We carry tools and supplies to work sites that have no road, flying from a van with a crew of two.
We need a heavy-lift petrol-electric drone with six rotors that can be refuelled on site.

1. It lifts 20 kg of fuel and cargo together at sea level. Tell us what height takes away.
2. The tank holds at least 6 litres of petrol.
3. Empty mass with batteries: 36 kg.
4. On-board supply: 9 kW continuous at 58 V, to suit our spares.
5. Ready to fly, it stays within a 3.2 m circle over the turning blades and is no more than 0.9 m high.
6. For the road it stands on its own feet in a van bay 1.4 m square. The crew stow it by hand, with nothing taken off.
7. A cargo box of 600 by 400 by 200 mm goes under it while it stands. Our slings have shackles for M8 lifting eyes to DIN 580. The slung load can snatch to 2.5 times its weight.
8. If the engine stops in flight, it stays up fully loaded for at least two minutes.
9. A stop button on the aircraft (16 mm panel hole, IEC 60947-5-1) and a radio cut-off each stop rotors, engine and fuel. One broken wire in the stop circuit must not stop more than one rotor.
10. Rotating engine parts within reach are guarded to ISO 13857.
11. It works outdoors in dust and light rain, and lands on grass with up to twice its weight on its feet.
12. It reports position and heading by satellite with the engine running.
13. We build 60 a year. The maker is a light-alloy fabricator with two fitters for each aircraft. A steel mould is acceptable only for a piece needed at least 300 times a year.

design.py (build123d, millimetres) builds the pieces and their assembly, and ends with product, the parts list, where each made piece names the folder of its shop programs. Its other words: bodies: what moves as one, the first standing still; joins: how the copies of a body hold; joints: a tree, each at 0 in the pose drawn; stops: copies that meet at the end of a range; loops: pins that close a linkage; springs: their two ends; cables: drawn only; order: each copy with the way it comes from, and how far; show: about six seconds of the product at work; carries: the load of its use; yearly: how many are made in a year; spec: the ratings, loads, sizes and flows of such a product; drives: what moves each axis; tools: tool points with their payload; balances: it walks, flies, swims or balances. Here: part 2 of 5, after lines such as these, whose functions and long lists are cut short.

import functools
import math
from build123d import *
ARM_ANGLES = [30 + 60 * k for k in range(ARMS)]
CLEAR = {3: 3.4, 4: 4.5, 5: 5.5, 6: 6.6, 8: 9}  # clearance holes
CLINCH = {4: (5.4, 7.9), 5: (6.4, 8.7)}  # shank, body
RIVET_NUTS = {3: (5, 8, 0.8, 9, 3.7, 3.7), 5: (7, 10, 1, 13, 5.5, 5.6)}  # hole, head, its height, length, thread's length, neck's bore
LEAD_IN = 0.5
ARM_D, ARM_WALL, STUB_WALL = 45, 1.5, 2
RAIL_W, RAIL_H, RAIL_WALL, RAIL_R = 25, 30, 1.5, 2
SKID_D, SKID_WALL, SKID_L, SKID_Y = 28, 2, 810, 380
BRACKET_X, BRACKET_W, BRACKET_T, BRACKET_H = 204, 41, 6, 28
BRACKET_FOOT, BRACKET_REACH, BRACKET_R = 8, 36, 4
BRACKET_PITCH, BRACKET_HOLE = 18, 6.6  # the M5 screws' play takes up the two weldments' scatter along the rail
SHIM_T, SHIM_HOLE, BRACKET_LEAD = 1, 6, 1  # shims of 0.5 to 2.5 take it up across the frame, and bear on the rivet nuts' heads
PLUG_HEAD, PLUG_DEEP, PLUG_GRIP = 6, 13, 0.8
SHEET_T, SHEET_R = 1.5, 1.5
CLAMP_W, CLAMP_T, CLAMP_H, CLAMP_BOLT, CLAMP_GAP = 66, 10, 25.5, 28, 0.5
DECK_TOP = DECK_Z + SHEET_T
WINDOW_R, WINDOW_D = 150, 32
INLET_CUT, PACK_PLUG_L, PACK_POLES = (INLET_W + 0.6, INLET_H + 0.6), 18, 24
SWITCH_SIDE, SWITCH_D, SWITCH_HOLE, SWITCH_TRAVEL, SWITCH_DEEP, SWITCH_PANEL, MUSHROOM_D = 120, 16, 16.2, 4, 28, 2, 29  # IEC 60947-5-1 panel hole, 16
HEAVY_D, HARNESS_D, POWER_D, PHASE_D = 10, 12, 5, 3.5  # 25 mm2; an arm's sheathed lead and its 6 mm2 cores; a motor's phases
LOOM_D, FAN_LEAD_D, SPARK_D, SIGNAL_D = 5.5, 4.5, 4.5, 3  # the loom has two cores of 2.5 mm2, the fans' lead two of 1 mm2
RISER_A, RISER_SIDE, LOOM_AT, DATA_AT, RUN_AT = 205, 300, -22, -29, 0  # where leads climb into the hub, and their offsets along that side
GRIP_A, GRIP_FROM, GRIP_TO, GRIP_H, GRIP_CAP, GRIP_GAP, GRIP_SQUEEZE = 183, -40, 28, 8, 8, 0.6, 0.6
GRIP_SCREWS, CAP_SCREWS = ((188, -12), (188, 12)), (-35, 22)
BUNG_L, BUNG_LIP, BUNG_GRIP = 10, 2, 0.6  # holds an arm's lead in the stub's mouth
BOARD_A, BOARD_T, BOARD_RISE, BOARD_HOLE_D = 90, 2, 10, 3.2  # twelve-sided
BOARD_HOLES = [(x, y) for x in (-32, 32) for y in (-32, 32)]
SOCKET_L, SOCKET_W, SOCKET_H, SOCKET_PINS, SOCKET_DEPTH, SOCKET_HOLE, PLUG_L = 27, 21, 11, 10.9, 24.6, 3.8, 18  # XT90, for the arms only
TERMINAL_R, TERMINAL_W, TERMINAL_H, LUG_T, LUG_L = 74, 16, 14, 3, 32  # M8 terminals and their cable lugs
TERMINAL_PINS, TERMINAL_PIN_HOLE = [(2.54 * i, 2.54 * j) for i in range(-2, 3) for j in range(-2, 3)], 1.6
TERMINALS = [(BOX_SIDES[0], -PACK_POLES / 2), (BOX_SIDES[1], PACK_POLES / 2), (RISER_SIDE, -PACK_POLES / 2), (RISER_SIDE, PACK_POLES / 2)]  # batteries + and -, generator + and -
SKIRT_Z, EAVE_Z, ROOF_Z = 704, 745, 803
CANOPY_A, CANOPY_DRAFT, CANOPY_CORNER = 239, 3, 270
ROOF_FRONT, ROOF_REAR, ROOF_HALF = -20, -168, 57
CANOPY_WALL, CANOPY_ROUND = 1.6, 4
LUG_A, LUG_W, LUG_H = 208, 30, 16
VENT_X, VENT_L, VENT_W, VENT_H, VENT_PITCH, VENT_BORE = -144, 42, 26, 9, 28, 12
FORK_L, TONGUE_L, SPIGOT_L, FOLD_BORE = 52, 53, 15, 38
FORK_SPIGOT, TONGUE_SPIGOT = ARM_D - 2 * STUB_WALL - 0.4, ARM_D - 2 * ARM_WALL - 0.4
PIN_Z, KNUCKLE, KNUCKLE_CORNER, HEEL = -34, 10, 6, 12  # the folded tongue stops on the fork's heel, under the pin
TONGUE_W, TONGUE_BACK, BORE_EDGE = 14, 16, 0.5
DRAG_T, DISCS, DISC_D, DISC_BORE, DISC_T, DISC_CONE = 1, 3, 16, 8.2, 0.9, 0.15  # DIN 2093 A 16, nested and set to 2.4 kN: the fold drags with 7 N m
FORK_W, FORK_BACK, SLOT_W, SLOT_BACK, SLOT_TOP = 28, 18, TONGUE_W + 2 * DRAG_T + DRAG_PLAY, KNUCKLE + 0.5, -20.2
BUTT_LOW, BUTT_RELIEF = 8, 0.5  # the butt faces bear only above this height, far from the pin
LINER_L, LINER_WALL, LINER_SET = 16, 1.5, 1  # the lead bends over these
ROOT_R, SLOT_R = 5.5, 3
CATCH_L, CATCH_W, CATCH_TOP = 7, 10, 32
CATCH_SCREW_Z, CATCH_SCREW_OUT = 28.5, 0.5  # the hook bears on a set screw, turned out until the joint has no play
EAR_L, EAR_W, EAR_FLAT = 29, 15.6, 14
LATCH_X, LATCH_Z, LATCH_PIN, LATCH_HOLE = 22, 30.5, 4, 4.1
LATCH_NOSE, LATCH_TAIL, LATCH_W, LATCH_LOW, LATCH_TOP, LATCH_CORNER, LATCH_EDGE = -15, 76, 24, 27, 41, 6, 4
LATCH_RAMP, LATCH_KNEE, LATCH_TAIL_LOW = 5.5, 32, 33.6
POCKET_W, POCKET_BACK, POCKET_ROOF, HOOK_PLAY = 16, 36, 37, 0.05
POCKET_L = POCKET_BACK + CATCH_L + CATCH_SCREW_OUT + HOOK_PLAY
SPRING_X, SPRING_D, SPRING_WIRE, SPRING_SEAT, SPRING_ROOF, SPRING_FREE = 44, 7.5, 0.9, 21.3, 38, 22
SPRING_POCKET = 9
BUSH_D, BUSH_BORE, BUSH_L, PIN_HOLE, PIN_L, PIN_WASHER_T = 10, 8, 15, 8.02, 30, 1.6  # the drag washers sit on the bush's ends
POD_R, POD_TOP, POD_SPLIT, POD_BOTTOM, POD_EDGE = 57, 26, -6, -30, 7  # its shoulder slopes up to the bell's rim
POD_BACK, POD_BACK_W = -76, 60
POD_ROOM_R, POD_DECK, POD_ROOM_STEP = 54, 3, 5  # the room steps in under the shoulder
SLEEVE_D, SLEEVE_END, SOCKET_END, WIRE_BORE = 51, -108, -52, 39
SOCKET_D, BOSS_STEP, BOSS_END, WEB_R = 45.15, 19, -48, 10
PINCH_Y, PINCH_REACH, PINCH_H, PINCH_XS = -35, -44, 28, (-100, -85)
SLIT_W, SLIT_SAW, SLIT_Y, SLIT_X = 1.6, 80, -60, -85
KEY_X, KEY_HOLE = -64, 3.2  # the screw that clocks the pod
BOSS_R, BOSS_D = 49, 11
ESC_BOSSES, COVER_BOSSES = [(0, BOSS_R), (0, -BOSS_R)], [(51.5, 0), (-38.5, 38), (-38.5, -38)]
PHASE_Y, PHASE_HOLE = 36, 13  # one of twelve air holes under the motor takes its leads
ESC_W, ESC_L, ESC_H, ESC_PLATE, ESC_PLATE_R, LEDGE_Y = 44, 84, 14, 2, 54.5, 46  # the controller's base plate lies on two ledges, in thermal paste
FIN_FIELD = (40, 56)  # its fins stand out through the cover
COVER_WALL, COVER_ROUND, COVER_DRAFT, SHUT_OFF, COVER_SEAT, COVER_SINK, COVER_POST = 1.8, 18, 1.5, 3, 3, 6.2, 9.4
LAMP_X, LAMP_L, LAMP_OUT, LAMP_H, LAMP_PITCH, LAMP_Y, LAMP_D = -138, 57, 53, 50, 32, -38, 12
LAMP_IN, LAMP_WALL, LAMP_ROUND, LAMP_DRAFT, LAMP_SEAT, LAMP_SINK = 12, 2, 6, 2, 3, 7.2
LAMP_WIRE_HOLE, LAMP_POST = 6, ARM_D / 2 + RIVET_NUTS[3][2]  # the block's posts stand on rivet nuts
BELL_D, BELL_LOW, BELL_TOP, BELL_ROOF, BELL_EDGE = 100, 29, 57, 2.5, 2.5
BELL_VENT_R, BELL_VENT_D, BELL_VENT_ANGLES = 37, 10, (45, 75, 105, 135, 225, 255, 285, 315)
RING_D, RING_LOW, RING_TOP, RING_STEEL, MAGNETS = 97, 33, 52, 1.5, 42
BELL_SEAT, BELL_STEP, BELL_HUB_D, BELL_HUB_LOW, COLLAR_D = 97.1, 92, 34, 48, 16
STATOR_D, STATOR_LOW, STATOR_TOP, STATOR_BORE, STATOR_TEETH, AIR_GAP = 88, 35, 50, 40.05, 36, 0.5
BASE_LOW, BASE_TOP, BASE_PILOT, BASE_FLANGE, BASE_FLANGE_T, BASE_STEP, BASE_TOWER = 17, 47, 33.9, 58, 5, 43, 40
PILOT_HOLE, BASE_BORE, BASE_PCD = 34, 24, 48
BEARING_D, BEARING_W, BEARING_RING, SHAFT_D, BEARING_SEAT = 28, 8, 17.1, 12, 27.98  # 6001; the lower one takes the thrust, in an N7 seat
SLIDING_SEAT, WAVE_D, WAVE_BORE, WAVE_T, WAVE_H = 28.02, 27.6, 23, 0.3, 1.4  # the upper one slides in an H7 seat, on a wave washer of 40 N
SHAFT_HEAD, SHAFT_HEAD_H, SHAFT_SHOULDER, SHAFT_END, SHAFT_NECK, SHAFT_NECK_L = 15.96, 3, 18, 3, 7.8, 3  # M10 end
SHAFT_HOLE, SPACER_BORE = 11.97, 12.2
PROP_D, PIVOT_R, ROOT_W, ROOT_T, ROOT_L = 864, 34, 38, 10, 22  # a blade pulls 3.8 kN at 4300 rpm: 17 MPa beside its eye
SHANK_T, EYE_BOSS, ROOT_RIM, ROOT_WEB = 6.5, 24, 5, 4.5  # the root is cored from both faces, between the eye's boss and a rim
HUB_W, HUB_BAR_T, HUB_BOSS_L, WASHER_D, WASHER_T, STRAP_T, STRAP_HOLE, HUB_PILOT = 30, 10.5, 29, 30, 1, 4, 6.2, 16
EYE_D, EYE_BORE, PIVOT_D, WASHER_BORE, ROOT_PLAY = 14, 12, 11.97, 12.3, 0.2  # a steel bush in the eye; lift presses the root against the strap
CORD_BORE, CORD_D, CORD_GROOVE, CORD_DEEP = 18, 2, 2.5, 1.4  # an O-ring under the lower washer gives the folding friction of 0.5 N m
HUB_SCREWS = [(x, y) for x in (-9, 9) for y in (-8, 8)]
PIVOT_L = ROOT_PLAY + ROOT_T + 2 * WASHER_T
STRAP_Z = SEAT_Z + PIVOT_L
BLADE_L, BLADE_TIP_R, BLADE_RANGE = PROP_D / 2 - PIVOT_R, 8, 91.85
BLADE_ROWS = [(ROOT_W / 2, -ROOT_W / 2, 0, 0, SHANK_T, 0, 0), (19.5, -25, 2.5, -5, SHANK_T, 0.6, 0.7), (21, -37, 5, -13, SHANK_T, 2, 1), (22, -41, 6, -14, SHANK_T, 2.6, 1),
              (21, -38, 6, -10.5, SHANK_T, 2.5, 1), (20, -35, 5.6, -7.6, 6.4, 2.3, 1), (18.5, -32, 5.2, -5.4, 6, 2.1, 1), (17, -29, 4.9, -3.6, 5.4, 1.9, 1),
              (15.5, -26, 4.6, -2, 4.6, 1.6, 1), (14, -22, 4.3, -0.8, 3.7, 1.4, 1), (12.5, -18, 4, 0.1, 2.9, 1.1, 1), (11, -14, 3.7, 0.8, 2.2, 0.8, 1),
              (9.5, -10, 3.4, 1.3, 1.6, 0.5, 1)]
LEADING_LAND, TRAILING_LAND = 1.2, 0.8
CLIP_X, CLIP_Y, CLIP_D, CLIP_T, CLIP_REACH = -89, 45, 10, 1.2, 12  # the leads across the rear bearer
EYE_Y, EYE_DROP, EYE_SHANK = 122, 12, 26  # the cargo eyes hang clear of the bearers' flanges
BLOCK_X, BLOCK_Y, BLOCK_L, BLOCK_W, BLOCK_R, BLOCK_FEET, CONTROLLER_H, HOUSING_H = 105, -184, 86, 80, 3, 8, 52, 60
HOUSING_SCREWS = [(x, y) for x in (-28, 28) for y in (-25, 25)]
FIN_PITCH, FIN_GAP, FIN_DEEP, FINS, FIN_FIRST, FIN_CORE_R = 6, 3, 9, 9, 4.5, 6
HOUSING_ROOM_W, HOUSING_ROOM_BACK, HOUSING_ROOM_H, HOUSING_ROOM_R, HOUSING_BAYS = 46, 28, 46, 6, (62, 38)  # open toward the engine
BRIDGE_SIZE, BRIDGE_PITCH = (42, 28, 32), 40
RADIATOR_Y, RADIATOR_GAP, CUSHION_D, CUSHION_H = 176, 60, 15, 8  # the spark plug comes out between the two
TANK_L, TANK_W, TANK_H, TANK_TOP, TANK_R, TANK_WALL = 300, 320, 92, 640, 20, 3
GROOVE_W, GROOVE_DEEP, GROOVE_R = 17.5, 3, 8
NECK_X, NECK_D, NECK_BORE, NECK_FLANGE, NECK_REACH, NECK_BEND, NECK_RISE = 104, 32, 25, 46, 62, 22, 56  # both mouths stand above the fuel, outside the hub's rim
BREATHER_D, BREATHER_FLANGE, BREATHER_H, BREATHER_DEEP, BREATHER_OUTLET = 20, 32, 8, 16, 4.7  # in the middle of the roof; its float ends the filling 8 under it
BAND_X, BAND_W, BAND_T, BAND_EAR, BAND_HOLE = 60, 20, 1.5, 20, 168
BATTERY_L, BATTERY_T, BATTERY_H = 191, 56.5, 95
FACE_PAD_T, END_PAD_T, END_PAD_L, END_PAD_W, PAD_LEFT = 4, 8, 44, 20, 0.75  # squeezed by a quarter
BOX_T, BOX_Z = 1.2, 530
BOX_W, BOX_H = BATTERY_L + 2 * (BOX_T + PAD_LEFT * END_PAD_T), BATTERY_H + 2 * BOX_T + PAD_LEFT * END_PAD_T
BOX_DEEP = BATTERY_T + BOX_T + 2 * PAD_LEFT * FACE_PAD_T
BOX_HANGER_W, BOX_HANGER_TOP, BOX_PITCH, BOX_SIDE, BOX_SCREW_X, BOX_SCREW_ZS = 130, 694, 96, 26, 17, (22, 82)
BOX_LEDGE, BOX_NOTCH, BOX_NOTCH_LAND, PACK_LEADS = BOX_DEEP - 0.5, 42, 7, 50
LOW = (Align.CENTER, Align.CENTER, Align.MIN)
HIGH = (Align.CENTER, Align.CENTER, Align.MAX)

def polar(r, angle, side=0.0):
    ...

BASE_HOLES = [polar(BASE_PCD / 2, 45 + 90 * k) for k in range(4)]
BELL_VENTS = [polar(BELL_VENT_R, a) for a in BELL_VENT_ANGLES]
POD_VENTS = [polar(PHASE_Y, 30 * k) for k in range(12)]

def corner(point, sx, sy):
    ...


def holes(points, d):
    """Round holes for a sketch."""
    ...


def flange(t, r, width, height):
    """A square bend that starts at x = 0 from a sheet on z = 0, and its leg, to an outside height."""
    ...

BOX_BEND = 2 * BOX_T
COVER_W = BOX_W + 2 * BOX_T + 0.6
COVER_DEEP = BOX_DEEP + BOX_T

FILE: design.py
def make_battery_cover():
    """Lies on its face: x is up, z points toward the hub."""
    with BuildPart() as cover:
        Box(BOX_H - BOX_BEND, COVER_W - 2 * BOX_BEND, BOX_T, align=(Align.MIN, Align.CENTER, Align.MIN))
        with Locations((BOX_H - BOX_BEND, 0, 0)):
            add(flange(BOX_T, BOX_T, COVER_W - 4 * BOX_BEND, COVER_DEEP - BOX_BEND))
        with Locations((BOX_H, 0, BOX_NOTCH_LAND)):
            Box(BOX_BEND * 2, BOX_NOTCH, BOX_DEEP, align=LOW, mode=Mode.SUBTRACT)  # for the leads
        for s in (-1, 1):
            with Locations(Location((BOX_H / 2 - BOX_BEND, s * (COVER_W / 2 - BOX_BEND), 0), (0, 0, 90 * s))):
                add(flange(BOX_T, BOX_T, BOX_H - 2 * BOX_BEND, COVER_DEEP - BOX_BEND - 1))
        with Locations(*[Location((x, 0, COVER_DEEP - BOX_SCREW_X), (90, 0, 0)) for x in BOX_SCREW_ZS]):
            Cylinder(CLEAR[4] / 2, 2 * BOX_W, mode=Mode.SUBTRACT)
    return cover.part


def make_battery_pad():
    with BuildPart() as pad:
        Box(BATTERY_H - 20, BATTERY_L - 5, FACE_PAD_T, align=LOW)
    return pad.part


def make_battery_end_pad():
    with BuildPart() as pad:
        Box(END_PAD_L, END_PAD_W, END_PAD_T, align=LOW)
    return pad.part


def make_propeller_strap():
    with BuildPart() as strap:
        with BuildSketch():
            SlotCenterToCenter(2 * PIVOT_R, HUB_W)
            add(holes([(-PIVOT_R, 0), (PIVOT_R, 0)], STRAP_HOLE), mode=Mode.SUBTRACT)
            add(holes(HUB_SCREWS, CLEAR[4]), mode=Mode.SUBTRACT)
        extrude(amount=STRAP_T)
    return strap.part


def make_friction_washer():
    with BuildPart() as washer:
        Cylinder(WASHER_D / 2, WASHER_T, align=LOW)
        Hole(WASHER_BORE / 2)
    return washer.part


def make_drag_washer():
    with BuildPart() as washer:
        Cylinder(KNUCKLE, DRAG_T, align=LOW)
        Hole(BUSH_D / 2 + 0.1)
    return washer.part


def make_distribution_board():
    with BuildPart() as board:
        with BuildSketch():
            RegularPolygon(BOARD_A, 12, major_radius=False, rotation=15)
            add(holes(BOARD_HOLES, BOARD_HOLE_D), mode=Mode.SUBTRACT)
            add(holes([polar(BOARD_A - SOCKET_DEPTH, a, s * SOCKET_PINS / 2) for a in ARM_ANGLES for s in (-1, 1)], SOCKET_HOLE), mode=Mode.SUBTRACT)
            add(holes([polar(TERMINAL_R + x, a, s + y) for a, s in TERMINALS for x, y in TERMINAL_PINS], TERMINAL_PIN_HOLE), mode=Mode.SUBTRACT)
        extrude(amount=BOARD_T)
    return board.part


# ================================================================ milled pieces
def make_leg_bracket():
    """Its inner faces lie on y = 0 and z = 0, round the rail's lower outer edge."""
    with BuildPart() as bracket:
        with BuildSketch(Plane.XZ.offset(-BRACKET_T)) as face:
            with Locations((0, -BRACKET_FOOT)):
                Rectangle(BRACKET_W, BRACKET_H + BRACKET_FOOT, align=(Align.CENTER, Align.MIN))
            fillet(face.vertices().group_by(Axis.Y)[-1], BRACKET_R)
        extrude(amount=BRACKET_T + BRACKET_REACH)
        Box(2 * BRACKET_W, 2 * BRACKET_REACH, 2 * BRACKET_H, align=(Align.CENTER, Align.MAX, Align.MIN), mode=Mode.SUBTRACT)
        with Locations(Location((0, 0, BRACKET_H), (45, 0, 0))):  # leads the rail in
            Box(2 * BRACKET_W, BRACKET_LEAD * math.sqrt(2), BRACKET_LEAD * math.sqrt(2), mode=Mode.SUBTRACT)
        with Locations(*[Location((s * BRACKET_PITCH / 2, 0, RAIL_H / 2), (90, 0, 0)) for s in (-1, 1)]):
            Hole(BRACKET_HOLE / 2)
    return bracket.part


def clamp_half(hole):
    """Half a clamp; the tube's axis is y, and the plate lies on top."""
    with BuildPart() as clamp:
        with BuildSketch(Plane.XZ):
            with Locations((0, CLAMP_GAP)):
                Rectangle(CLAMP_W, CLAMP_H - CLAMP_GAP, align=(Align.CENTER, Align.MIN))
            Circle(ARM_D / 2, mode=Mode.SUBTRACT)
        extrude(amount=CLAMP_T / 2, both=True)
        with Locations((-CLAMP_BOLT, 0), (CLAMP_BOLT, 0)):
            Hole(hole / 2)
    return clamp.part


def make_root_clamp():
    return clamp_half(CLEAR[5])


def make_root_seat():
    """The lower half, tapped M5 from both ends."""
    return clamp_half(5)


def lug_section(d, width, reach, radius, turn=0):
    """A round section with one lug, blended in; the lug points to +y before the turn."""
    with BuildSketch() as section:
        with Locations(Rot(0, 0, turn - 90)):
            Circle(d / 2)
        Rectangle(width, reach, rotation=turn, align=(Align.CENTER, Align.MIN))
        fillet([v for v in section.vertices() if abs(math.hypot(v.X, v.Y) - d / 2) < 1e-3 and Vector(v).dot(Vector(*polar(1, 90 + turn))) > 0], radius)
    return section.sketch


def knuckle_side(way, below):
    """All that a knuckle keeps, seen along the pin; it points along way."""
    with BuildSketch() as side:
        with Locations((0, PIN_Z + KNUCKLE)):
            Rectangle(2 * KNUCKLE, KNUCKLE + below, align=(Align.CENTER, Align.MAX))
        tip = side.vertices().group_by(Axis.X)[-1 if way > 0 else 0].sort_by(Axis.Y)
        fillet(tip[-1], KNUCKLE_CORNER)
        fillet(side.vertices().group_by(Axis.Y)[0].sort_by(Axis.X)[-1 if way > 0 else 0], KNUCKLE)
    return side.sketch


def fitting_body(length, spigot):
    """The spigot, run through from the butt face along x."""
    end = length + math.copysign(SPIGOT_L, length)
    with BuildPart() as body:
        with BuildSketch(Plane.YZ):
            Circle(spigot / 2)
        extrude(amount=end)
        chamfer(body.edges().group_by(Axis.X)[-1 if length > 0 else 0], LEAD_IN)
    return body.part


def make_fold_fork():
    with BuildPart() as fork:
        add(fitting_body(-FORK_L, FORK_SPIGOT))
        extrude(Plane.YZ * lug_section(ARM_D, FORK_W, HEEL - PIN_Z, ROOT_R, 180), amount=-FORK_BACK)
        extrude(Plane.YZ * lug_section(ARM_D, CATCH_W, CATCH_TOP, ROOT_R), amount=-CATCH_L)
        with BuildSketch(Plane.YZ):
            Circle(ARM_D / 2)
        extrude(amount=-FORK_L)
        extrude(Plane.XZ * knuckle_side(1, HEEL), amount=FORK_W / 2, both=True)
        with BuildSketch(Plane.YZ.offset(-SLOT_BACK)):
            with Locations((0, SLOT_TOP)):
                RectangleRounded(SLOT_W, 30, SLOT_R, align=(Align.CENTER, Align.MAX))
        extrude(amount=SLOT_BACK + KNUCKLE, mode=Mode.SUBTRACT)
        with Locations(Rot(0, 90, 0)):
            Hole(FOLD_BORE / 2)
            Cone(FOLD_BORE / 2, FOLD_BORE / 2 + BORE_EDGE, BORE_EDGE, align=HIGH, mode=Mode.SUBTRACT)
        with Locations(Location((0, 0, CATCH_SCREW_Z), (0, 90, 0))):
            Hole(4 / 2)
        with Locations(Location((0, FORK_W / 2, PIN_Z), (-90, 0, 0))):
            CounterSinkHole(PIN_HOLE / 2, PIN_HOLE / 2 + LEAD_IN, counter_sink_angle=90)  # ISO 7379 shoulder, 8
    return fork.part


def make_fold_tongue():
    with BuildPart() as tongue:
        add(fitting_body(TONGUE_L, TONGUE_SPIGOT))
        extrude(Plane.YZ * lug_section(ARM_D, TONGUE_W, KNUCKLE - PIN_Z, SLOT_R, 180), amount=TONGUE_BACK)
        extrude(Plane.YZ * lug_section(ARM_D, EAR_W, POCKET_ROOF, ROOT_R), amount=EAR_L)
        with BuildSketch(Plane.YZ):
            Circle(ARM_D / 2)
        extrude(amount=TONGUE_L)
        with Locations((0, 0, BUTT_LOW)):
            Box(2 * BUTT_RELIEF, 2 * ARM_D, 2 * ARM_D, align=HIGH, mode=Mode.SUBTRACT)
        extrude(Plane.XZ * knuckle_side(-1, KNUCKLE), amount=TONGUE_W / 2, both=True)
        with BuildSketch(Plane.XZ):  # the latch rests on the ear's flat, and tips back over its slope
            Polygon((EAR_FLAT, POCKET_ROOF), (EAR_L, POCKET_ROOF - 3), (EAR_L, POCKET_ROOF), align=None)
        extrude(amount=EAR_W, both=True, mode=Mode.SUBTRACT)
        with Locations(Rot(0, 90, 0)):
            Hole(FOLD_BORE / 2)
            Cone(FOLD_BORE / 2 + BORE_EDGE + BUTT_RELIEF, FOLD_BORE / 2, BORE_EDGE + BUTT_RELIEF, align=LOW, mode=Mode.SUBTRACT)
        for x, z, d in ((0, PIN_Z, BUSH_D), (LATCH_X, LATCH_Z, LATCH_HOLE)):
            with Locations(Location((x, 0, z), (90, 0, 0))):
                Hole(d / 2)
        with Locations((SPRING_X, 0, SPRING_SEAT)):
            Cylinder(SPRING_D / 2 + 0.25, 5, align=LOW, mode=Mode.SUBTRACT)
    return tongue.part


def make_fold_latch():
    with BuildPart() as latch:
        with BuildSketch(Plane.XY.offset(LATCH_LOW)):
            with Locations((LATCH_NOSE, 0)):
                RectangleRounded(LATCH_TAIL - LATCH_NOSE, LATCH_W, LATCH_CORNER, align=(Align.MIN, Align.CENTER))
        extrude(amount=LATCH_TOP - LATCH_LOW)
        fillet(latch.edges().group_by(Axis.Z)[-1], LATCH_EDGE)
        with BuildSketch(Plane.XZ):  # the nose rides up over the catch; the tail stops on the arm
            Polygon((LATCH_NOSE, LATCH_LOW), (LATCH_NOSE + LATCH_RAMP, LATCH_LOW), (LATCH_NOSE, LATCH_LOW + LATCH_RAMP), align=None)
            Polygon((LATCH_KNEE, LATCH_LOW), (LATCH_TAIL, LATCH_LOW), (LATCH_TAIL, LATCH_TAIL_LOW), align=None)
        extrude(amount=LATCH_W, both=True, mode=Mode.SUBTRACT)
        with BuildSketch(Plane.XY.offset(POCKET_ROOF)):
            with Locations((POCKET_BACK, 0)):
                RectangleRounded(POCKET_L, POCKET_W, SLOT_R, align=(Align.MAX, Align.CENTER))
        extrude(amount=-LATCH_LOW, mode=Mode.SUBTRACT)
        with Locations((SPRING_X, 0, SPRING_ROOF)):
            Cylinder(SPRING_POCKET / 2, LATCH_LOW, align=HIGH, mode=Mode.SUBTRACT)
        with Locations(Location((LATCH_X, 0, LATCH_Z), (90, 0, 0))):
            Hole(LATCH_PIN / 2)
    return latch.part


def make_latch_spring():
    with BuildPart() as spring:
        Cylinder(SPRING_D / 2, SPRING_ROOF - SPRING_SEAT, align=LOW)
        Hole(SPRING_D / 2 - SPRING_WIRE)
    return spring.part


def pod_plan(inset=0.0):
    """The pod's drop shape, run on past its back face."""
    back = Vector(POD_BACK, POD_BACK_W / 2)
    angle = math.degrees(math.atan2(back.Y, back.X) - math.acos(POD_R / back.length))
    touch, far = polar(POD_R - inset, angle), polar(POD_R - inset, angle, POD_R + 20)
    with BuildSketch() as plan:
        with BuildLine():
            ThreePointArc((touch[0], -touch[1]), (POD_R - inset, 0), touch)
            Polyline(touch, far, (far[0], -far[1]), (touch[0], -touch[1]))
        make_face()
    return plan.sketch


def pod_web():
    """The pod's plan with the web that backs its pinch lug."""
    with BuildSketch() as plan:
        add(pod_plan())
        Rectangle(-SLEEVE_END, -PINCH_REACH, align=Align.MAX)
        fillet([v for v in plan.vertices() if abs(v.Y - PINCH_REACH) < 1e-3 and v.X > POD_BACK], WEB_R)
    return plan.sketch


def pod_room(inset=0.0):
    """The pocket for the leads, between the screw bosses."""
    with BuildSketch() as room:
        Circle(POD_ROOM_R - inset)
        Rectangle(2 * POD_R, 2 * LEDGE_Y, mode=Mode.INTERSECT)
        with Locations(*ESC_BOSSES, *COVER_BOSSES):
            Circle(BOSS_D / 2, mode=Mode.SUBTRACT)
        with Locations((BOSS_END, 0)):
            Rectangle(20, 2 * POD_R, align=(Align.MAX, Align.CENTER), mode=Mode.SUBTRACT)
        offset(amount=-ROOT_R)
        offset(amount=ROOT_R)
    return room.sketch


def make_motor_pod():
    half = SLEEVE_D / 2
    with BuildPart() as pod:
        extrude(Pos(0, 0, POD_SPLIT) * pod_plan(), amount=POD_TOP - POD_SPLIT, dir=(0, 0, 1))
        chamfer(pod.edges().group_by(Axis.Z)[-1], POD_EDGE)
        extrude(Pos(0, 0, POD_SPLIT) * pod_web(), amount=PINCH_H / 2 - POD_SPLIT, dir=(0, 0, 1))
        split(bisect_by=Plane.YZ.offset(POD_BACK))
        with BuildSketch(Plane.YZ.offset(POD_BACK)):  # the socket's boss, stepped to lie within the cover
            Rectangle(SLEEVE_D, BOSS_STEP, align=(Align.CENTER, Align.MAX))
            Rectangle(2 * BOSS_STEP, half, align=(Align.CENTER, Align.MAX))
        extrude(amount=BOSS_END - POD_BACK)
        extrude(Plane.YZ.offset(POD_BACK) * lug_section(SLEEVE_D - 0.4, PINCH_H, -PINCH_REACH, ROOT_R, 90), amount=SLEEVE_END - POD_BACK)
        extrude(Pos(0, 0, POD_TOP - POD_DECK - POD_ROOM_STEP) * pod_room(), amount=2 * POD_R, dir=(0, 0, -1), mode=Mode.SUBTRACT)
        extrude(Pos(0, 0, POD_TOP - POD_DECK) * pod_room(POD_ROOM_STEP), amount=POD_ROOM_STEP, dir=(0, 0, -1), mode=Mode.SUBTRACT)
        with Locations(Location((SOCKET_END, 0, 0), (0, -90, 0))):
            Cylinder(SOCKET_D / 2, SOCKET_END - SLEEVE_END, align=LOW, mode=Mode.SUBTRACT)
            Cylinder(WIRE_BORE / 2, 10, align=HIGH, mode=Mode.SUBTRACT)
        with Locations(Location((SLEEVE_END, 0, 0), (0, 90, 0))):
            Cone(SOCKET_D / 2 + LEAD_IN, SOCKET_D / 2, LEAD_IN, align=LOW, mode=Mode.SUBTRACT)
        with BuildSketch():
            with Locations((SLIT_X - SLIT_SAW / 2, SLIT_Y)):
                SlotCenterToCenter(SLIT_SAW, SLIT_SAW)
        extrude(amount=SLIT_W / 2, both=True, mode=Mode.SUBTRACT)
        with Locations(*[(x, PINCH_Y) for x in PINCH_XS]):
            Cylinder(CLEAR[5] / 2, PINCH_H, align=LOW, mode=Mode.SUBTRACT)
            Cylinder(5 / 2, PINCH_H, align=HIGH, mode=Mode.SUBTRACT)
        with Locations((KEY_X, 0, 0)):
            Cylinder(3 / 2, SLEEVE_D, align=HIGH, mode=Mode.SUBTRACT)
        for points, d in (([(0, 0)], PILOT_HOLE), (BASE_HOLES, CLEAR[4]), (POD_VENTS, PHASE_HOLE)):
            extrude(Pos(0, 0, POD_TOP) * holes(points, d), amount=-POD_DECK, mode=Mode.SUBTRACT)
        extrude(Pos(0, 0, POD_SPLIT) * holes(ESC_BOSSES + COVER_BOSSES, 3), amount=10, mode=Mode.SUBTRACT)
    return pod.part


def make_propeller_hub():
    with BuildPart() as hub:
        with BuildSketch():
            SlotCenterToCenter(2 * PIVOT_R, HUB_W)
        extrude(amount=HUB_BAR_T)
        Box(HUB_BOSS_L, HUB_W, STRAP_Z - BELL_TOP, align=LOW)
        with BuildSketch(Plane.XY.offset(HUB_BAR_T)):
            with Locations((-PIVOT_R, 0), (PIVOT_R, 0)):
                Circle((CORD_BORE + CORD_D + CORD_GROOVE) / 2)
                Circle((CORD_BORE + CORD_D - CORD_GROOVE) / 2, mode=Mode.SUBTRACT)
        extrude(amount=-CORD_DEEP, mode=Mode.SUBTRACT)
        with Locations(*HUB_SCREWS):
            Hole(CLEAR[4] / 2)
        with Locations((-PIVOT_R, 0), (PIVOT_R, 0)):
            Hole(6 / 2)
        Cylinder(HUB_PILOT / 2, SHAFT_HEAD_H + 1, align=LOW, mode=Mode.SUBTRACT)
        Cone(HUB_PILOT / 2 + LEAD_IN, HUB_PILOT / 2, LEAD_IN, align=LOW, mode=Mode.SUBTRACT)
    return hub.part


def housing_room():
    with BuildSketch() as room:
        with Locations((0, -HOUSING_ROOM_BACK)):
            RectangleRounded(HOUSING_ROOM_W, BLOCK_W, HOUSING_ROOM_R, align=(Align.CENTER, Align.MIN))
        RectangleRounded(*HOUSING_BAYS, HOUSING_ROOM_R)
    return room.sketch


def make_rectifier_housing():
    with BuildPart() as housing:
        with BuildSketch():
            RectangleRounded(BLOCK_L, BLOCK_W, BLOCK_R)
        extrude(amount=HOUSING_H)
        with BuildSketch(*[Plane.XY.offset(FIN_FIRST + k * FIN_PITCH) for k in range(FINS)]):
            Rectangle(BLOCK_L + 2, BLOCK_W + 2)
            RectangleRounded(BLOCK_L - 2 * FIN_DEEP, BLOCK_W - 2 * FIN_DEEP, FIN_CORE_R, mode=Mode.SUBTRACT)
        extrude(amount=FIN_GAP, mode=Mode.SUBTRACT)
        extrude(housing_room(), amount=HOUSING_ROOM_H, mode=Mode.SUBTRACT)
        with Locations(*HOUSING_SCREWS):
            Hole(CLEAR[5] / 2)
        extrude(Pos(0, 0, HOUSING_ROOM_H) * holes([(0, s * BRIDGE_PITCH / 2) for s in (-1, 1)], 4), amount=10, mode=Mode.SUBTRACT)
    return housing.part


# ================================================================ turned pieces
def turned(*points):
    """A half section (radius, z) revolved about z."""
    with BuildPart() as part:
        with BuildSketch(Plane.XZ):
            Polygon(*points, align=None)
        revolve(axis=Axis.Z)
    return part.part


FLANGE_TOP = POD_TOP + BASE_FLANGE_T


def make_motor_base():
    c, seat, slide, floor = LEAD_IN, BEARING_SEAT / 2, SLIDING_SEAT / 2, BASE_TOP - BEARING_W - WAVE_H
    with BuildPart() as base:
        add(turned((seat + c, BASE_LOW), (BASE_PILOT / 2 - c, BASE_LOW), (BASE_PILOT / 2, BASE_LOW + c), (BASE_PILOT / 2, POD_TOP), (BASE_FLANGE / 2, POD_TOP),
                   (BASE_FLANGE / 2, FLANGE_TOP), (BASE_STEP / 2, FLANGE_TOP), (BASE_STEP / 2, STATOR_LOW), (BASE_TOWER / 2, STATOR_LOW), (BASE_TOWER / 2, BASE_TOP - c),
                   (BASE_TOWER / 2 - c, BASE_TOP), (slide + c, BASE_TOP), (slide, BASE_TOP - c), (slide, floor), (BASE_BORE / 2, floor),
                   (BASE_BORE / 2, BASE_LOW + BEARING_W), (seat, BASE_LOW + BEARING_W), (seat, BASE_LOW + c)))
        with Locations(*BASE_HOLES):
            Hole(4 / 2)
    return base.part


def make_motor_bell():
    r, roof = BELL_D / 2, BELL_TOP - BELL_ROOF
    with BuildPart() as bell:
        add(turned((SHAFT_HOLE / 2, BASE_TOP), (COLLAR_D / 2, BASE_TOP), (COLLAR_D / 2, BELL_HUB_LOW), (BELL_HUB_D / 2, BELL_HUB_LOW), (BELL_HUB_D / 2, roof),
                   (BELL_STEP / 2, roof), (BELL_STEP / 2, RING_TOP), (BELL_SEAT / 2, RING_TOP), (BELL_SEAT / 2, BELL_LOW + LEAD_IN), (BELL_SEAT / 2 + LEAD_IN, BELL_LOW),
                   (r, BELL_LOW), (r, BELL_TOP - BELL_EDGE), (r - BELL_EDGE, BELL_TOP), (SHAFT_HOLE / 2, BELL_TOP)))
        with Locations(*HUB_SCREWS):
            Hole(4 / 2)
        with Locations(*BELL_VENTS):
            Hole(BELL_VENT_D / 2)
    return bell.part


def make_motor_shaft():
    c, top, neck = LEAD_IN, BELL_TOP + SHAFT_HEAD_H, SHAFT_SHOULDER - SHAFT_NECK_L
    return turned((0, SHAFT_END), (4, SHAFT_END), (5, SHAFT_END + 1), (5, neck), (SHAFT_NECK / 2, neck), (SHAFT_NECK / 2, SHAFT_SHOULDER), (SHAFT_D / 2 - c, SHAFT_SHOULDER),
                  (SHAFT_D / 2, SHAFT_SHOULDER + c), (SHAFT_D / 2, BELL_TOP), (SHAFT_HEAD / 2, BELL_TOP), (SHAFT_HEAD / 2, top - c), (SHAFT_HEAD / 2 - c, top), (0, top))


SPACER_L = BASE_TOP - BASE_LOW - 2 * BEARING_W


def make_bearing_spacer():
    return turned((SPACER_BORE / 2, 0), (COLLAR_D / 2, 0), (COLLAR_D / 2, SPACER_L), (SPACER_BORE / 2, SPACER_L))


def make_pivot_sleeve():
    """The blade's bolt clamps it between hub and strap, and the blade's bush turns on it."""
    return turned((STRAP_HOLE / 2, 0), (PIVOT_D / 2, 0), (PIVOT_D / 2, PIVOT_L), (STRAP_HOLE / 2, PIVOT_L))


# ================================================================ moulded, formed and printed pieces
def blade_line(row, u):
    """The point (y, z) of the camber line at share u of the chord, from the leading edge."""
    lead, trail, high, low, _, camber, _ = row
    return lead + (trail - lead) * u, high + (low - high) * u + 4 * camber * u * (1 - u)

def blade_stations():
    return [(ROOT_L + (BLADE_L - ROOT_L) * k / (len(BLADE_ROWS) - 1), row) for k, row in enumerate(BLADE_ROWS)]


def blade_section(x, row, hand):
    shares = [0, 0.05, 0.15, 0.3, 0.5, 0.75, 1]
    fullness = [0, 0.5, 0.86, 1, 0.86, 0.48, 0]
    faces = []
    for side in (1, -1):
        points = []
        for u, f in zip(shares, fullness):
            land = LEADING_LAND + (TRAILING_LAND - LEADING_LAND) * u
            thick = row[4] + (land + (row[4] - land) * f - row[4]) * row[6]
            y, z = blade_line(row, u)
            points.append(Vector(x, hand * y, z + side * thick / 2))
        faces.append(points)
    top, bottom = faces
    return Wire([Edge.make_spline(top, parameters=shares), Edge.make_line(top[-1], bottom[-1]), Edge.make_spline(bottom, parameters=shares), Edge.make_line(bottom[0], top[0])])


def blade_root():
    """Its rim falls to the shank's thickness beyond the eye."""
    inside = ROOT_W / 2 - ROOT_RIM
    with BuildPart() as root:
        with BuildSketch(Plane.XZ):
            Polygon((0, -ROOT_T / 2), (EYE_BOSS / 2 + 1, -ROOT_T / 2), (ROOT_L - 2, -SHANK_T / 2), (ROOT_L, -SHANK_T / 2),
                    (ROOT_L, SHANK_T / 2), (ROOT_L - 2, SHANK_T / 2), (EYE_BOSS / 2 + 1, ROOT_T / 2), (0, ROOT_T / 2), align=None)
        extrude(amount=ROOT_W / 2, both=True)
        Cylinder(ROOT_W / 2, ROOT_T, arc_size=180, rotation=(0, 0, 90), align=(Align.CENTER, Align.MIN, Align.CENTER))
        with BuildSketch() as pocket:
            Circle(inside)
            Rectangle(ROOT_L - 1, 2 * inside, align=(Align.MIN, Align.CENTER))
            fillet(pocket.vertices().group_by(Axis.X)[-1], 3)
            Circle(EYE_BOSS / 2, mode=Mode.SUBTRACT)
        for s in (-1, 1):
            extrude(Pos(0, 0, s * ROOT_WEB / 2) * pocket.sketch, amount=ROOT_T, dir=(0, 0, s), mode=Mode.SUBTRACT)
        Hole(EYE_D / 2)
    return root.part


def blade(hand):
    """hand 1 leads with +y and turns anticlockwise."""
    lead, trail = BLADE_ROWS[-1][:2]
    with BuildPart() as part:
        add(Solid.make_loft([blade_section(x, row, hand) for x, row in blade_stations()]))
        with BuildSketch():
            with Locations((BLADE_L, hand * (lead + trail) / 2)):
                Rectangle(2 * BLADE_TIP_R, 4 * ROOT_W)
                with Locations((-BLADE_TIP_R - 6.1, 0)):
                    Circle(BLADE_TIP_R + 6, mode=Mode.SUBTRACT)
        extrude(amount=ROOT_W, both=True, mode=Mode.SUBTRACT)
        add(blade_root())
    return part.part


def make_anticlockwise_blade():
    return blade(1)


def make_clockwise_blade():
    return blade(-1)


def canopy_facets():
    """Each facet as a plane that faces outward; z = 0 is the skirt's lower edge."""
    eave, roof = EAVE_Z - SKIRT_Z, ROOF_Z - SKIRT_Z
    lean = math.tan(math.radians(CANOPY_DRAFT))
    planes = [Plane((0, 0, roof), z_dir=(0, 0, 1))]
    for k in range(6):
        planes.append(Plane((*polar(CANOPY_A, 60 * k), 0), z_dir=(*polar(1, 60 * k), lean)))
        planes.append(Plane((*polar(CANOPY_CORNER, 30 + 60 * k), 0), z_dir=(*polar(1, 30 + 60 * k), lean)))
    r = (CANOPY_A - eave * lean) / math.cos(math.radians(30))
    nose, waist, tail = [Vector(*polar(r, a), eave) for a in (30, 90, 150)]
    front, rear = Vector(ROOF_FRONT, ROOF_HALF, roof), Vector(ROOF_REAR, ROOF_HALF, roof)
    triples = [(front, corner(nose, 1, -1), nose), (rear, tail, corner(tail, 1, -1))]
    triples += [[corner(p, 1, s) for p in t] for t in ((front, nose, waist), (front, waist, rear), (rear, waist, tail)) for s in (1, -1)]
    for a, b, c in triples:
        normal = (b - a).cross(c - a)
        planes.append(Plane(a, z_dir=normal * math.copysign(1, normal.Z)))
    return planes


@functools.cache
def canopy_body(inset, below=0):
    """The solid under the canopy's skin, inset from it, with rounded creases."""
    with BuildPart() as body:
        with Locations((0, 0, -below - 10)):
            Box(600, 600, 200, align=LOW)
        for facet in canopy_facets():
            split(bisect_by=facet.offset(-CANOPY_ROUND), keep=Keep.BOTTOM)
        offset(amount=CANOPY_ROUND - inset, kind=Kind.ARC)
        split(bisect_by=Plane.XY.offset(-below))
    return body.part


VENT_HOLES = [(VENT_X + s * VENT_PITCH / 2, 0) for s in (-1, 1)]


def make_canopy():
    with BuildPart() as canopy:
        add(canopy_body(0))
        add(canopy_body(CANOPY_WALL, 2), mode=Mode.SUBTRACT)
        with Locations(*VENT_HOLES):
            Hole(CLEAR[3] / 2)
        with Locations((VENT_X, 0)):
            Hole(VENT_BORE / 2)
    return canopy.part


def make_roof_vent():
    """A low cowl that lets the avionics' warm air out to both sides."""
    with BuildPart() as vent:
        with BuildSketch():
            RectangleRounded(VENT_L, VENT_W, 6)
        extrude(amount=VENT_H - 2)
        chamfer(vent.edges().group_by(Axis.Z)[-1], 2)
        with BuildSketch():
            SlotOverall(VENT_L - 2, 9)
        extrude(amount=VENT_H)
        Cylinder(VENT_BORE / 2, 4.5, align=LOW, mode=Mode.SUBTRACT)
        with Locations((0, 0, 3)):
            Box(VENT_BORE + 4, 2 * VENT_W, 3, mode=Mode.SUBTRACT)
        with Locations((-VENT_PITCH / 2, 0), (VENT_PITCH / 2, 0)):
            Cylinder(2.3 / 2, VENT_H - 0.9, align=LOW, mode=Mode.SUBTRACT)
    return vent.part


def make_canopy_lug():
    """Bonded inside the skirt; the origin is its screw, on the deck."""
    lean = math.tan(math.radians(CANOPY_DRAFT))
    out = CANOPY_A - LUG_A - CANOPY_WALL - 0.1 - (DECK_TOP - SKIRT_Z) * lean
    with BuildPart() as lug:
        with BuildSketch(Plane.XZ):
            Polygon((-7, 0), (out, 0), (out - 2 * LUG_H * lean, 2 * LUG_H), (out - 5, 2 * LUG_H), (out - 5, LUG_H), (4, 11), (-7, 11), align=None)
        extrude(amount=LUG_W / 2, both=True)
        Hole(5 / 2)
    return lug.part


GRIP_SEATS = [(-PACK_POLES / 2, HEAVY_D), (PACK_POLES / 2, HEAVY_D), (LOOM_AT, LOOM_D), (DATA_AT, SIGNAL_D), (RUN_AT, SIGNAL_D)]


def grip_half(x0, x1, screw_hole):
    with BuildPart() as half:
        with BuildSketch():
            with Locations((x0, GRIP_FROM)):
                RectangleRounded(x1 - x0, GRIP_TO - GRIP_FROM, 1, align=Align.MIN)
            for y, d in GRIP_SEATS:
                add(holes([(RISER_A, y)], d - GRIP_SQUEEZE), mode=Mode.SUBTRACT)
        extrude(amount=GRIP_H)
        with Locations(*[Location((RISER_A, y, GRIP_H / 2), (0, 90, 0)) for y in CAP_SCREWS]):
            Cylinder(screw_hole / 2, 2 * GRIP_CAP + 4, mode=Mode.SUBTRACT)
    return half.part


def make_cord_grip():
    """Stands on the hub floor's edge; the leads are laid in from outside."""
    with BuildPart() as grip:
        add(grip_half(GRIP_A, RISER_A - GRIP_GAP / 2, 2.3))
        with Locations(*GRIP_SCREWS):
            Hole(2.3 / 2)
    return grip.part


def make_grip_cap():
    return grip_half(RISER_A + GRIP_GAP / 2, RISER_A + GRIP_CAP, CLEAR[3])


def make_fold_liner():
    """Its rounded mouth lies on z = 0."""
    outside = FOLD_BORE / 2 - 0.1
    with BuildPart() as liner:
        Cylinder(outside, LINER_L, align=LOW)
        Hole(outside - LINER_WALL)
        fillet(liner.edges().filter_by(GeomType.CIRCLE).group_by(SortBy.RADIUS)[0], LINER_WALL - 0.2)
    return liner.part


def cover_bowl(inset):
    with BuildPart() as bowl:
        extrude(Pos(0, 0, POD_SPLIT) * pod_plan(inset), amount=POD_SPLIT - POD_BOTTOM - inset, dir=(0, 0, -1), taper=COVER_DRAFT)
        fillet(bowl.edges().group_by(Axis.Z)[0].sort_by(Axis.X)[1:], COVER_ROUND - inset)
    return bowl.part


def cover_envelope():
    """The cover's outside, with the sinks for its screws."""
    with BuildPart() as envelope:
        add(cover_bowl(0))
        split(bisect_by=Plane((POD_BACK, 0, POD_SPLIT), z_dir=(1, 0, math.tan(math.radians(SHUT_OFF)))))
        extrude(Pos(0, 0, POD_SPLIT - COVER_SEAT) * holes(COVER_BOSSES, COVER_SINK), amount=POD_SPLIT - POD_BOTTOM, dir=(0, 0, -1), taper=-1, mode=Mode.SUBTRACT)
    return envelope.part


def make_pod_cover():
    with BuildPart() as room:
        add(cover_bowl(COVER_WALL))
        for (x, y), turn in zip(COVER_BOSSES, (0, 120, 240)):  # posts, joined to the wall
            with BuildSketch(Plane.XY.offset(POD_SPLIT)):
                with Locations(Location((x, y), turn) * Pos(COVER_POST, 0)):
                    SlotCenterToCenter(2 * COVER_POST, COVER_POST)
            extrude(amount=POD_BOTTOM - POD_SPLIT, taper=-1, mode=Mode.SUBTRACT)
    with BuildPart() as cover:
        add(cover_envelope())
        add(room.part, mode=Mode.SUBTRACT)
        extrude(Pos(0, 0, POD_SPLIT) * holes(COVER_BOSSES, CLEAR[3]), amount=-COVER_SEAT, mode=Mode.SUBTRACT)
        with BuildSketch(Plane.XY.offset(POD_BOTTOM)):  # the window for the controller's fins, and room for the key screw's head
            RectangleRounded(FIN_FIELD[0] + 6, FIN_FIELD[1] + 12, 5)
            with Locations((KEY_X, 0)):
                Circle(5)
        extrude(amount=COVER_WALL + 1, taper=-SHUT_OFF, mode=Mode.SUBTRACT)
    return cover.part


def lamp_shell(inset):
    with BuildPart() as shell:
        with BuildSketch(Plane.XZ.offset(LAMP_IN)):
            RectangleRounded(LAMP_L - 2 * inset, LAMP_H - 2 * inset, LAMP_ROUND + 2 - inset)
        extrude(amount=LAMP_OUT - LAMP_IN - inset, taper=LAMP_DRAFT)
        fillet(shell.edges().group_by(Axis.Y)[0], LAMP_ROUND - 2 - inset)
    return shell.part


LAMP_SCREWS = [(s * LAMP_PITCH / 2, 0) for s in (-1, 1)]


def lamp_envelope():
    """The block's outside, with the sinks for its screws."""
    with BuildPart() as envelope:
        add(lamp_shell(0))
        extrude(Plane.XZ.offset(LAMP_POST + LAMP_SEAT) * holes(LAMP_SCREWS, LAMP_SINK), amount=LAMP_OUT, taper=-1, mode=Mode.SUBTRACT)
    return envelope.part


def lamp_seat():
    """On the block's underside; z points into it."""
    return Pos(0, -LAMP_IN, -LAMP_H / 2) * Rot(-LAMP_DRAFT, 0, 0) * Pos(0, LAMP_Y + LAMP_IN, 0)


def make_lamp_block():
    """The origin lies on the arm's axis."""
    with BuildPart() as room:
        add(lamp_shell(LAMP_WALL))
        extrude(Plane.XZ.offset(LAMP_POST) * holes(LAMP_SCREWS, LAMP_SINK + 3.4), amount=LAMP_OUT, taper=-1, mode=Mode.SUBTRACT)
    with BuildPart() as block:
        add(lamp_envelope())
        add(room.part, mode=Mode.SUBTRACT)
        with Locations(Rot(0, 90, 0)):
            Hole(ARM_D / 2)
        extrude(Plane.XZ * holes(LAMP_SCREWS, CLEAR[3]), amount=LAMP_POST + LAMP_SEAT, mode=Mode.SUBTRACT)
        with Locations(lamp_seat()):
            Cylinder(LAMP_D / 2 + 0.1, 3 * LAMP_WALL, mode=Mode.SUBTRACT)
    return block.part


def tank_body(wall):
    """The tank's outside, or with wall its room: three lobes on a core, with the bands' grooves between them."""
    inner, outer = BAND_X - GROOVE_W / 2 - wall, BAND_X + GROOVE_W / 2 + wall
    with BuildPart() as body:
        for x0, x1 in ((wall - TANK_L / 2, -outer), (-inner, inner), (outer, TANK_L / 2 - wall)):
            with BuildPart() as lobe:
                Box(TANK_L - 2 * wall, TANK_W - 2 * wall, TANK_H - 2 * wall)
                fillet(lobe.edges(), TANK_R - wall)
                for x, keep in ((x0, Keep.TOP), (x1, Keep.BOTTOM)):
                    if abs(x) <= outer:
                        split(bisect_by=Plane.YZ.offset(x), keep=keep)
                        fillet(lobe.edges().group_by(Axis.X)[0 if x == x0 else -1], GROOVE_R - wall)
        with BuildSketch(Plane.YZ):
            RectangleRounded(TANK_W - 2 * (GROOVE_DEEP + wall), TANK_H - 2 * (GROOVE_DEEP + wall), TANK_R - GROOVE_DEEP - wall)
        extrude(amount=outer + GROOVE_R, both=True)
    return body.part


def make_fuel_tank():
    with BuildPart() as tank:
        add(tank_body(0))
        add(tank_body(TANK_WALL), mode=Mode.SUBTRACT)
        with Locations(*[Location((s * NECK_X, 0, 0), (-90 * s, 0, 0)) for s in (-1, 1)]):
            Cylinder(NECK_BORE / 2, TANK_W, align=LOW, mode=Mode.SUBTRACT)
        Cylinder(BREATHER_D / 2, TANK_H, align=LOW, mode=Mode.SUBTRACT)
    return tank.part


# ================================================================ standard parts
CAP_HEADS = {3: (5.5, 2.5), 4: (7, 3), 5: (8.5, 4), 6: (10, 5)}
BUTTON_HEADS = {3: (5.7, 1.65, 2), 4: (7.6, 2.2, 2.5), 5: (9.5, 2.75, 3), 6: (10.5, 3.3, 4), 8: (14, 4.4, 5)}
LOCK_NUTS = {3: (5.5, 2.4, 4), 4: (7, 3.2, 5), 5: (8, 4.7, 6.2), 6: (10, 5.2, 7), 8: (13, 6.8, 9.2), 10: (16, 8.4, 11.4)}


@functools.cache
def cap_screw(d, length):
    head, key = CAP_HEADS[d]
    with BuildPart() as screw:
        add(turned((0, -length), (0.38 * d, -length), (d / 2, 0.12 * d - length), (d / 2, 0), (head / 2, 0), (head / 2, 0.9 * d), (0.45 * head, d), (0, d)))
        with BuildSketch(Plane.XY.offset(d)):
            RegularPolygon(key / 2, 6, major_radius=False)
        extrude(amount=-0.55 * d, mode=Mode.SUBTRACT)
    return screw.part


@functools.cache
def button_screw(d, length):
    head, high, key = BUTTON_HEADS[d]
    with BuildPart() as screw:
        add(turned((0, -length), (0.38 * d, -length), (d / 2, 0.12 * d - length), (d / 2, 0), (head / 2, 0), (head / 2, 0.15 * high), (0.45 * head, 0.4 * high),
                   (0.62 * key, high), (0, high)))
        with BuildSketch(Plane.XY.offset(high)):
            RegularPolygon(key / 2, 6, major_radius=False)
        extrude(amount=-0.6 * high, mode=Mode.SUBTRACT)
    return screw.part


@functools.cache
def tapping_screw(d, length):
    return turned((0, -length), (0.1 * d, -length), (d / 2, 0.8 * d - length), (d / 2, 0), (0.95 * d, 0), (0.95 * d, 0.48 * d), (0.63 * d, 0.83 * d), (0, 0.83 * d))


@functools.cache
def lock_nut(d):
    flats, body, high = LOCK_NUTS[d]
    with BuildPart() as nut:
        with BuildSketch():
            RegularPolygon(flats / 2, 6, major_radius=False)
        extrude(amount=body)
        Cone(flats / 2, flats / 2 + body * math.sqrt(3), body, align=LOW, mode=Mode.INTERSECT)
        with Locations((0, 0, body)):
            Cone(0.47 * flats, 0.4 * flats, high - body, align=LOW)
        Hole(d / 2)
    return nut.part


def sleeve(d, bore, low, high):
    return turned((bore / 2, low), (d / 2, low), (d / 2, high), (bore / 2, high))


def make_pivot_ring():
    with BuildPart() as ring:
        Torus((CORD_BORE + CORD_D) / 2, CORD_D / 2)
    return ring.part


def wrapped_bush(d, bore, length):
    """Steel-backed, lined with PTFE, and split along one side."""
    with BuildPart() as bush:
        Cylinder(d / 2, length, align=LOW)
        chamfer(bush.edges().filter_by(GeomType.CIRCLE), 0.6, 0.6 * math.tan(math.radians(20)), reference=bush.faces().filter_by(GeomType.CYLINDER)[0])
        Hole(bore / 2)
        chamfer(bush.edges().filter_by(GeomType.CIRCLE).filter_by(lambda e: abs(e.radius - bore / 2) < 0.01), 0.2)
        with Locations((0, -d / 2, 0)):
            Box(0.1 + 0.008 * d, d, 3 * length, mode=Mode.SUBTRACT)
    return bush.part


def make_disc_spring():
    """Drawn as it is squeezed; it stands on its outer edge."""
    return turned((DISC_BORE / 2, DISC_CONE), (DISC_D / 2, 0), (DISC_D / 2, DISC_T), (DISC_BORE / 2, DISC_T + DISC_CONE))


def make_wave_washer():
    """Three waves, drawn at its working height."""
    wave = (WAVE_H - WAVE_T) / 2
    rims = [Edge.make_spline([(*polar(d / 2, a), wave + wave * math.cos(math.radians(3 * a))) for a in range(0, 360, 10)], periodic=True) for d in (WAVE_BORE, WAVE_D)]
    with BuildPart() as washer:
        extrude(Face.make_surface_from_curves(*rims), amount=WAVE_T, dir=(0, 0, 1))
    return washer.part


def set_screw(d, length):
    with BuildPart() as screw:
        add(turned((0, -length), (0.38 * d, -length), (d / 2, 0.12 * d - length), (d / 2, 0), (0, 0)))
        with BuildSketch():
            RegularPolygon(d / 4, 6, major_radius=False)
        extrude(amount=-0.6 * d, mode=Mode.SUBTRACT)
    return screw.part


def clinch_nut(d):
    shank, body = CLINCH[d]
    return turned((d / 2, -0.9), (shank / 2, -0.9), (shank / 2, 0), (body / 2, 0), (body / 2, 2), (d / 2, 2))


def rivet_nut(d):
    """Knurled, and drawn before its neck folds."""
    hole_d, head, high, length, thread_l, neck = RIVET_NUTS[d]
    r, end = (hole_d - 0.1) / 2, high - length
    with BuildPart() as nut:
        add(turned((neck / 2, high), (neck / 2, end + thread_l), (d / 2, end + thread_l), (d / 2, end), (r - 0.4, end), (r, end + 0.4), (r, 0), (head / 2, 0), (head / 2, high)))
        with Locations((0, 0, -0.6)):
            with PolarLocations(r, 24):
                Box(0.3, 0.12 * r, length, align=HIGH, mode=Mode.SUBTRACT)
    return nut.part


def clinch_stud(d):
    return turned((0, 0), (d / 2, 0), (d / 2, 12 - 0.12 * d), (0.38 * d, 12), (0, 12))


def make_fold_pin():
    """ISO 7379, 8 x 30, M6; the shoulder's end lies on z = 0."""
    top = PIN_L + 5.5
    with BuildPart() as screw:
        add(turned((0, -11), (2.4, -11), (3, -10.4), (3, -2.6), (2.29, -2.6), (2.29, 0), (3.76, 0), (3.99, 0.24), (3.99, PIN_L - 2), (3.76, PIN_L - 2), (3.76, PIN_L),
                   (6.5, PIN_L), (6.5, top - 0.5), (6, top), (0, top)))
        with BuildSketch(Plane.XY.offset(top)):
            RegularPolygon(2, 6, major_radius=False)
        extrude(amount=-3.3, mode=Mode.SUBTRACT)
    return screw.part


def make_latch_pin():
    """ISO 8752, 4 x 24; it is sold oversize, and springs against its hole."""
    with BuildPart() as pin:
        add(turned((1.2, 0), (1.6, 0), (2.01, -0.75), (2.01, 0.75 - LATCH_W), (1.6, -LATCH_W), (1.2, -LATCH_W)))
        with Locations((0, -2, 0)):
            Box(0.48, 4, LATCH_W, align=HIGH, mode=Mode.SUBTRACT)
    return pin.part


def make_cable_clip():
    """A nylon P-clip, drawn closed; the leads run along y."""
    r, bend, end = (CLIP_D + CLIP_T) / 2, 1 + CLIP_T / 2, CLIP_REACH + 5
    loop_z, leg_z = r + CLIP_T / 2, 1.5 * CLIP_T + 0.2
    fall = math.asin((loop_z - leg_z - bend) / (r + bend))
    x = (r + bend) * math.cos(fall)
    with BuildPart() as clip:
        with BuildLine(Plane.XZ) as path:
            Line((end, CLIP_T / 2), (0, CLIP_T / 2))
            CenterArc((0, loop_z), r, -90, -270 - math.degrees(fall))
            CenterArc((x, leg_z + bend), bend, 180 - math.degrees(fall), 90 + math.degrees(fall))
            Line((x, leg_z), (end, leg_z))
        with BuildSketch(Plane((end, 0, CLIP_T / 2), x_dir=(0, 1, 0), z_dir=(-1, 0, 0))):
            Rectangle(10, CLIP_T)
        sweep(path=path.line)
        with Locations((CLIP_REACH, 0)):
            Hole(4.4 / 2)
        fillet(clip.edges().filter_by(Axis.Z).group_by(Axis.X)[-1], 4)
    return clip.part


def make_standoff():
    with BuildPart() as standoff:
        with BuildSketch():
            RegularPolygon(5.5 / 2, 6, major_radius=False)
        extrude(amount=BOARD_RISE)
        Hole(3 / 2)
    return standoff.part


def make_skid_plug():
    with BuildPart() as plug:
        Cylinder(SKID_D / 2, PLUG_HEAD, align=LOW)
        fillet(plug.edges().group_by(Axis.Z)[-1], PLUG_HEAD - 1)
        add(sleeve(SKID_D - 2 * SKID_WALL + PLUG_GRIP, SKID_D / 2, -PLUG_DEEP, 0))
    return plug.part


def make_cargo_eye():
    """The ring of DIN 580, M8, on a long shank."""
    with BuildPart() as eye:
        add(turned((0, -EYE_SHANK), (4, -EYE_SHANK), (4, 0), (10, 0), (10, 4), (8, 6), (0, 6)))
        with Locations(Location((0, 0, 18), (90, 0, 0))):
            Torus(14, 4)
    return eye.part


def grommet(d, hole, bore, t, lip):
    r = bore / 2
    return turned((r, lip), (d / 2, lip), (d / 2, 0), (hole / 2, 0), (hole / 2, -t), (d / 2, -t), (d / 2, -t - lip), (r, -t - lip))


def make_deck_grommet():
    return grommet(WINDOW_D + 6, WINDOW_D, WINDOW_D - 6, SHEET_T, 2)


def make_lamp_grommet():
    return grommet(LAMP_WIRE_HOLE + 2.5, LAMP_WIRE_HOLE, 3.2, ARM_WALL + 0.3, 1.5)


def make_harness_bung():
    """Split, so that it goes round the lead; the stub's mouth is z = 0."""
    r = ARM_D / 2 - STUB_WALL + BUNG_GRIP / 2
    return turned((HARNESS_D / 2 - 0.3, BUNG_LIP), (ARM_D / 2, BUNG_LIP), (ARM_D / 2, 0), (r, 0), (r, -BUNG_L), (r - 2, -BUNG_L), (r - 2, -1), (HARNESS_D / 2 + 2, -1),
                  (HARNESS_D / 2 + 2, -BUNG_L), (HARNESS_D / 2 - 0.3, -BUNG_L))


def make_radiator_cushion():
    """A rubber mount with an M4 stud at each end."""
    return turned((0, -10), (2, -10), (2, 0), (CUSHION_D / 2, 0), (CUSHION_D / 2, CUSHION_H), (2, CUSHION_H), (2, CUSHION_H + 10), (0, CUSHION_H + 10))


def buffer(d, high, thread, stud, depth):
    """A rubber mount with a stud below and a tapped hole on top."""
    return turned((0, -stud), (thread / 2, -stud), (thread / 2, 0), (d / 2, 0), (d / 2, high), (thread / 2, high), (thread / 2, high - depth), (0, high - depth))


def make_safety_switch():
    """Four lugs, for its two contacts."""
    r, block = SWITCH_D / 2, 5 - SWITCH_DEEP
    with BuildPart() as switch:
        add(turned((0, block), (r - 0.6, block), (r - 0.6, -12), (r, -12), (r, 0), (11, 0), (11, 2), (10, 3), (6, 3), (6, -1.1 - SWITCH_TRAVEL), (0, -1.1 - SWITCH_TRAVEL)))
        with Locations((0, 0, -SWITCH_DEEP)):
            with GridLocations(7, 7, 2, 2):
                Box(0.5, 2.8, block + SWITCH_DEEP, align=LOW)
    return switch.part


def make_switch_button():
    with BuildPart() as button:
        add(turned((0, -1), (5.9, -1), (5.9, 8), (MUSHROOM_D / 2, 8), (MUSHROOM_D / 2, 16), (0, 16)))
        fillet(button.edges().group_by(Axis.Z)[-1], 4)
    return button.part
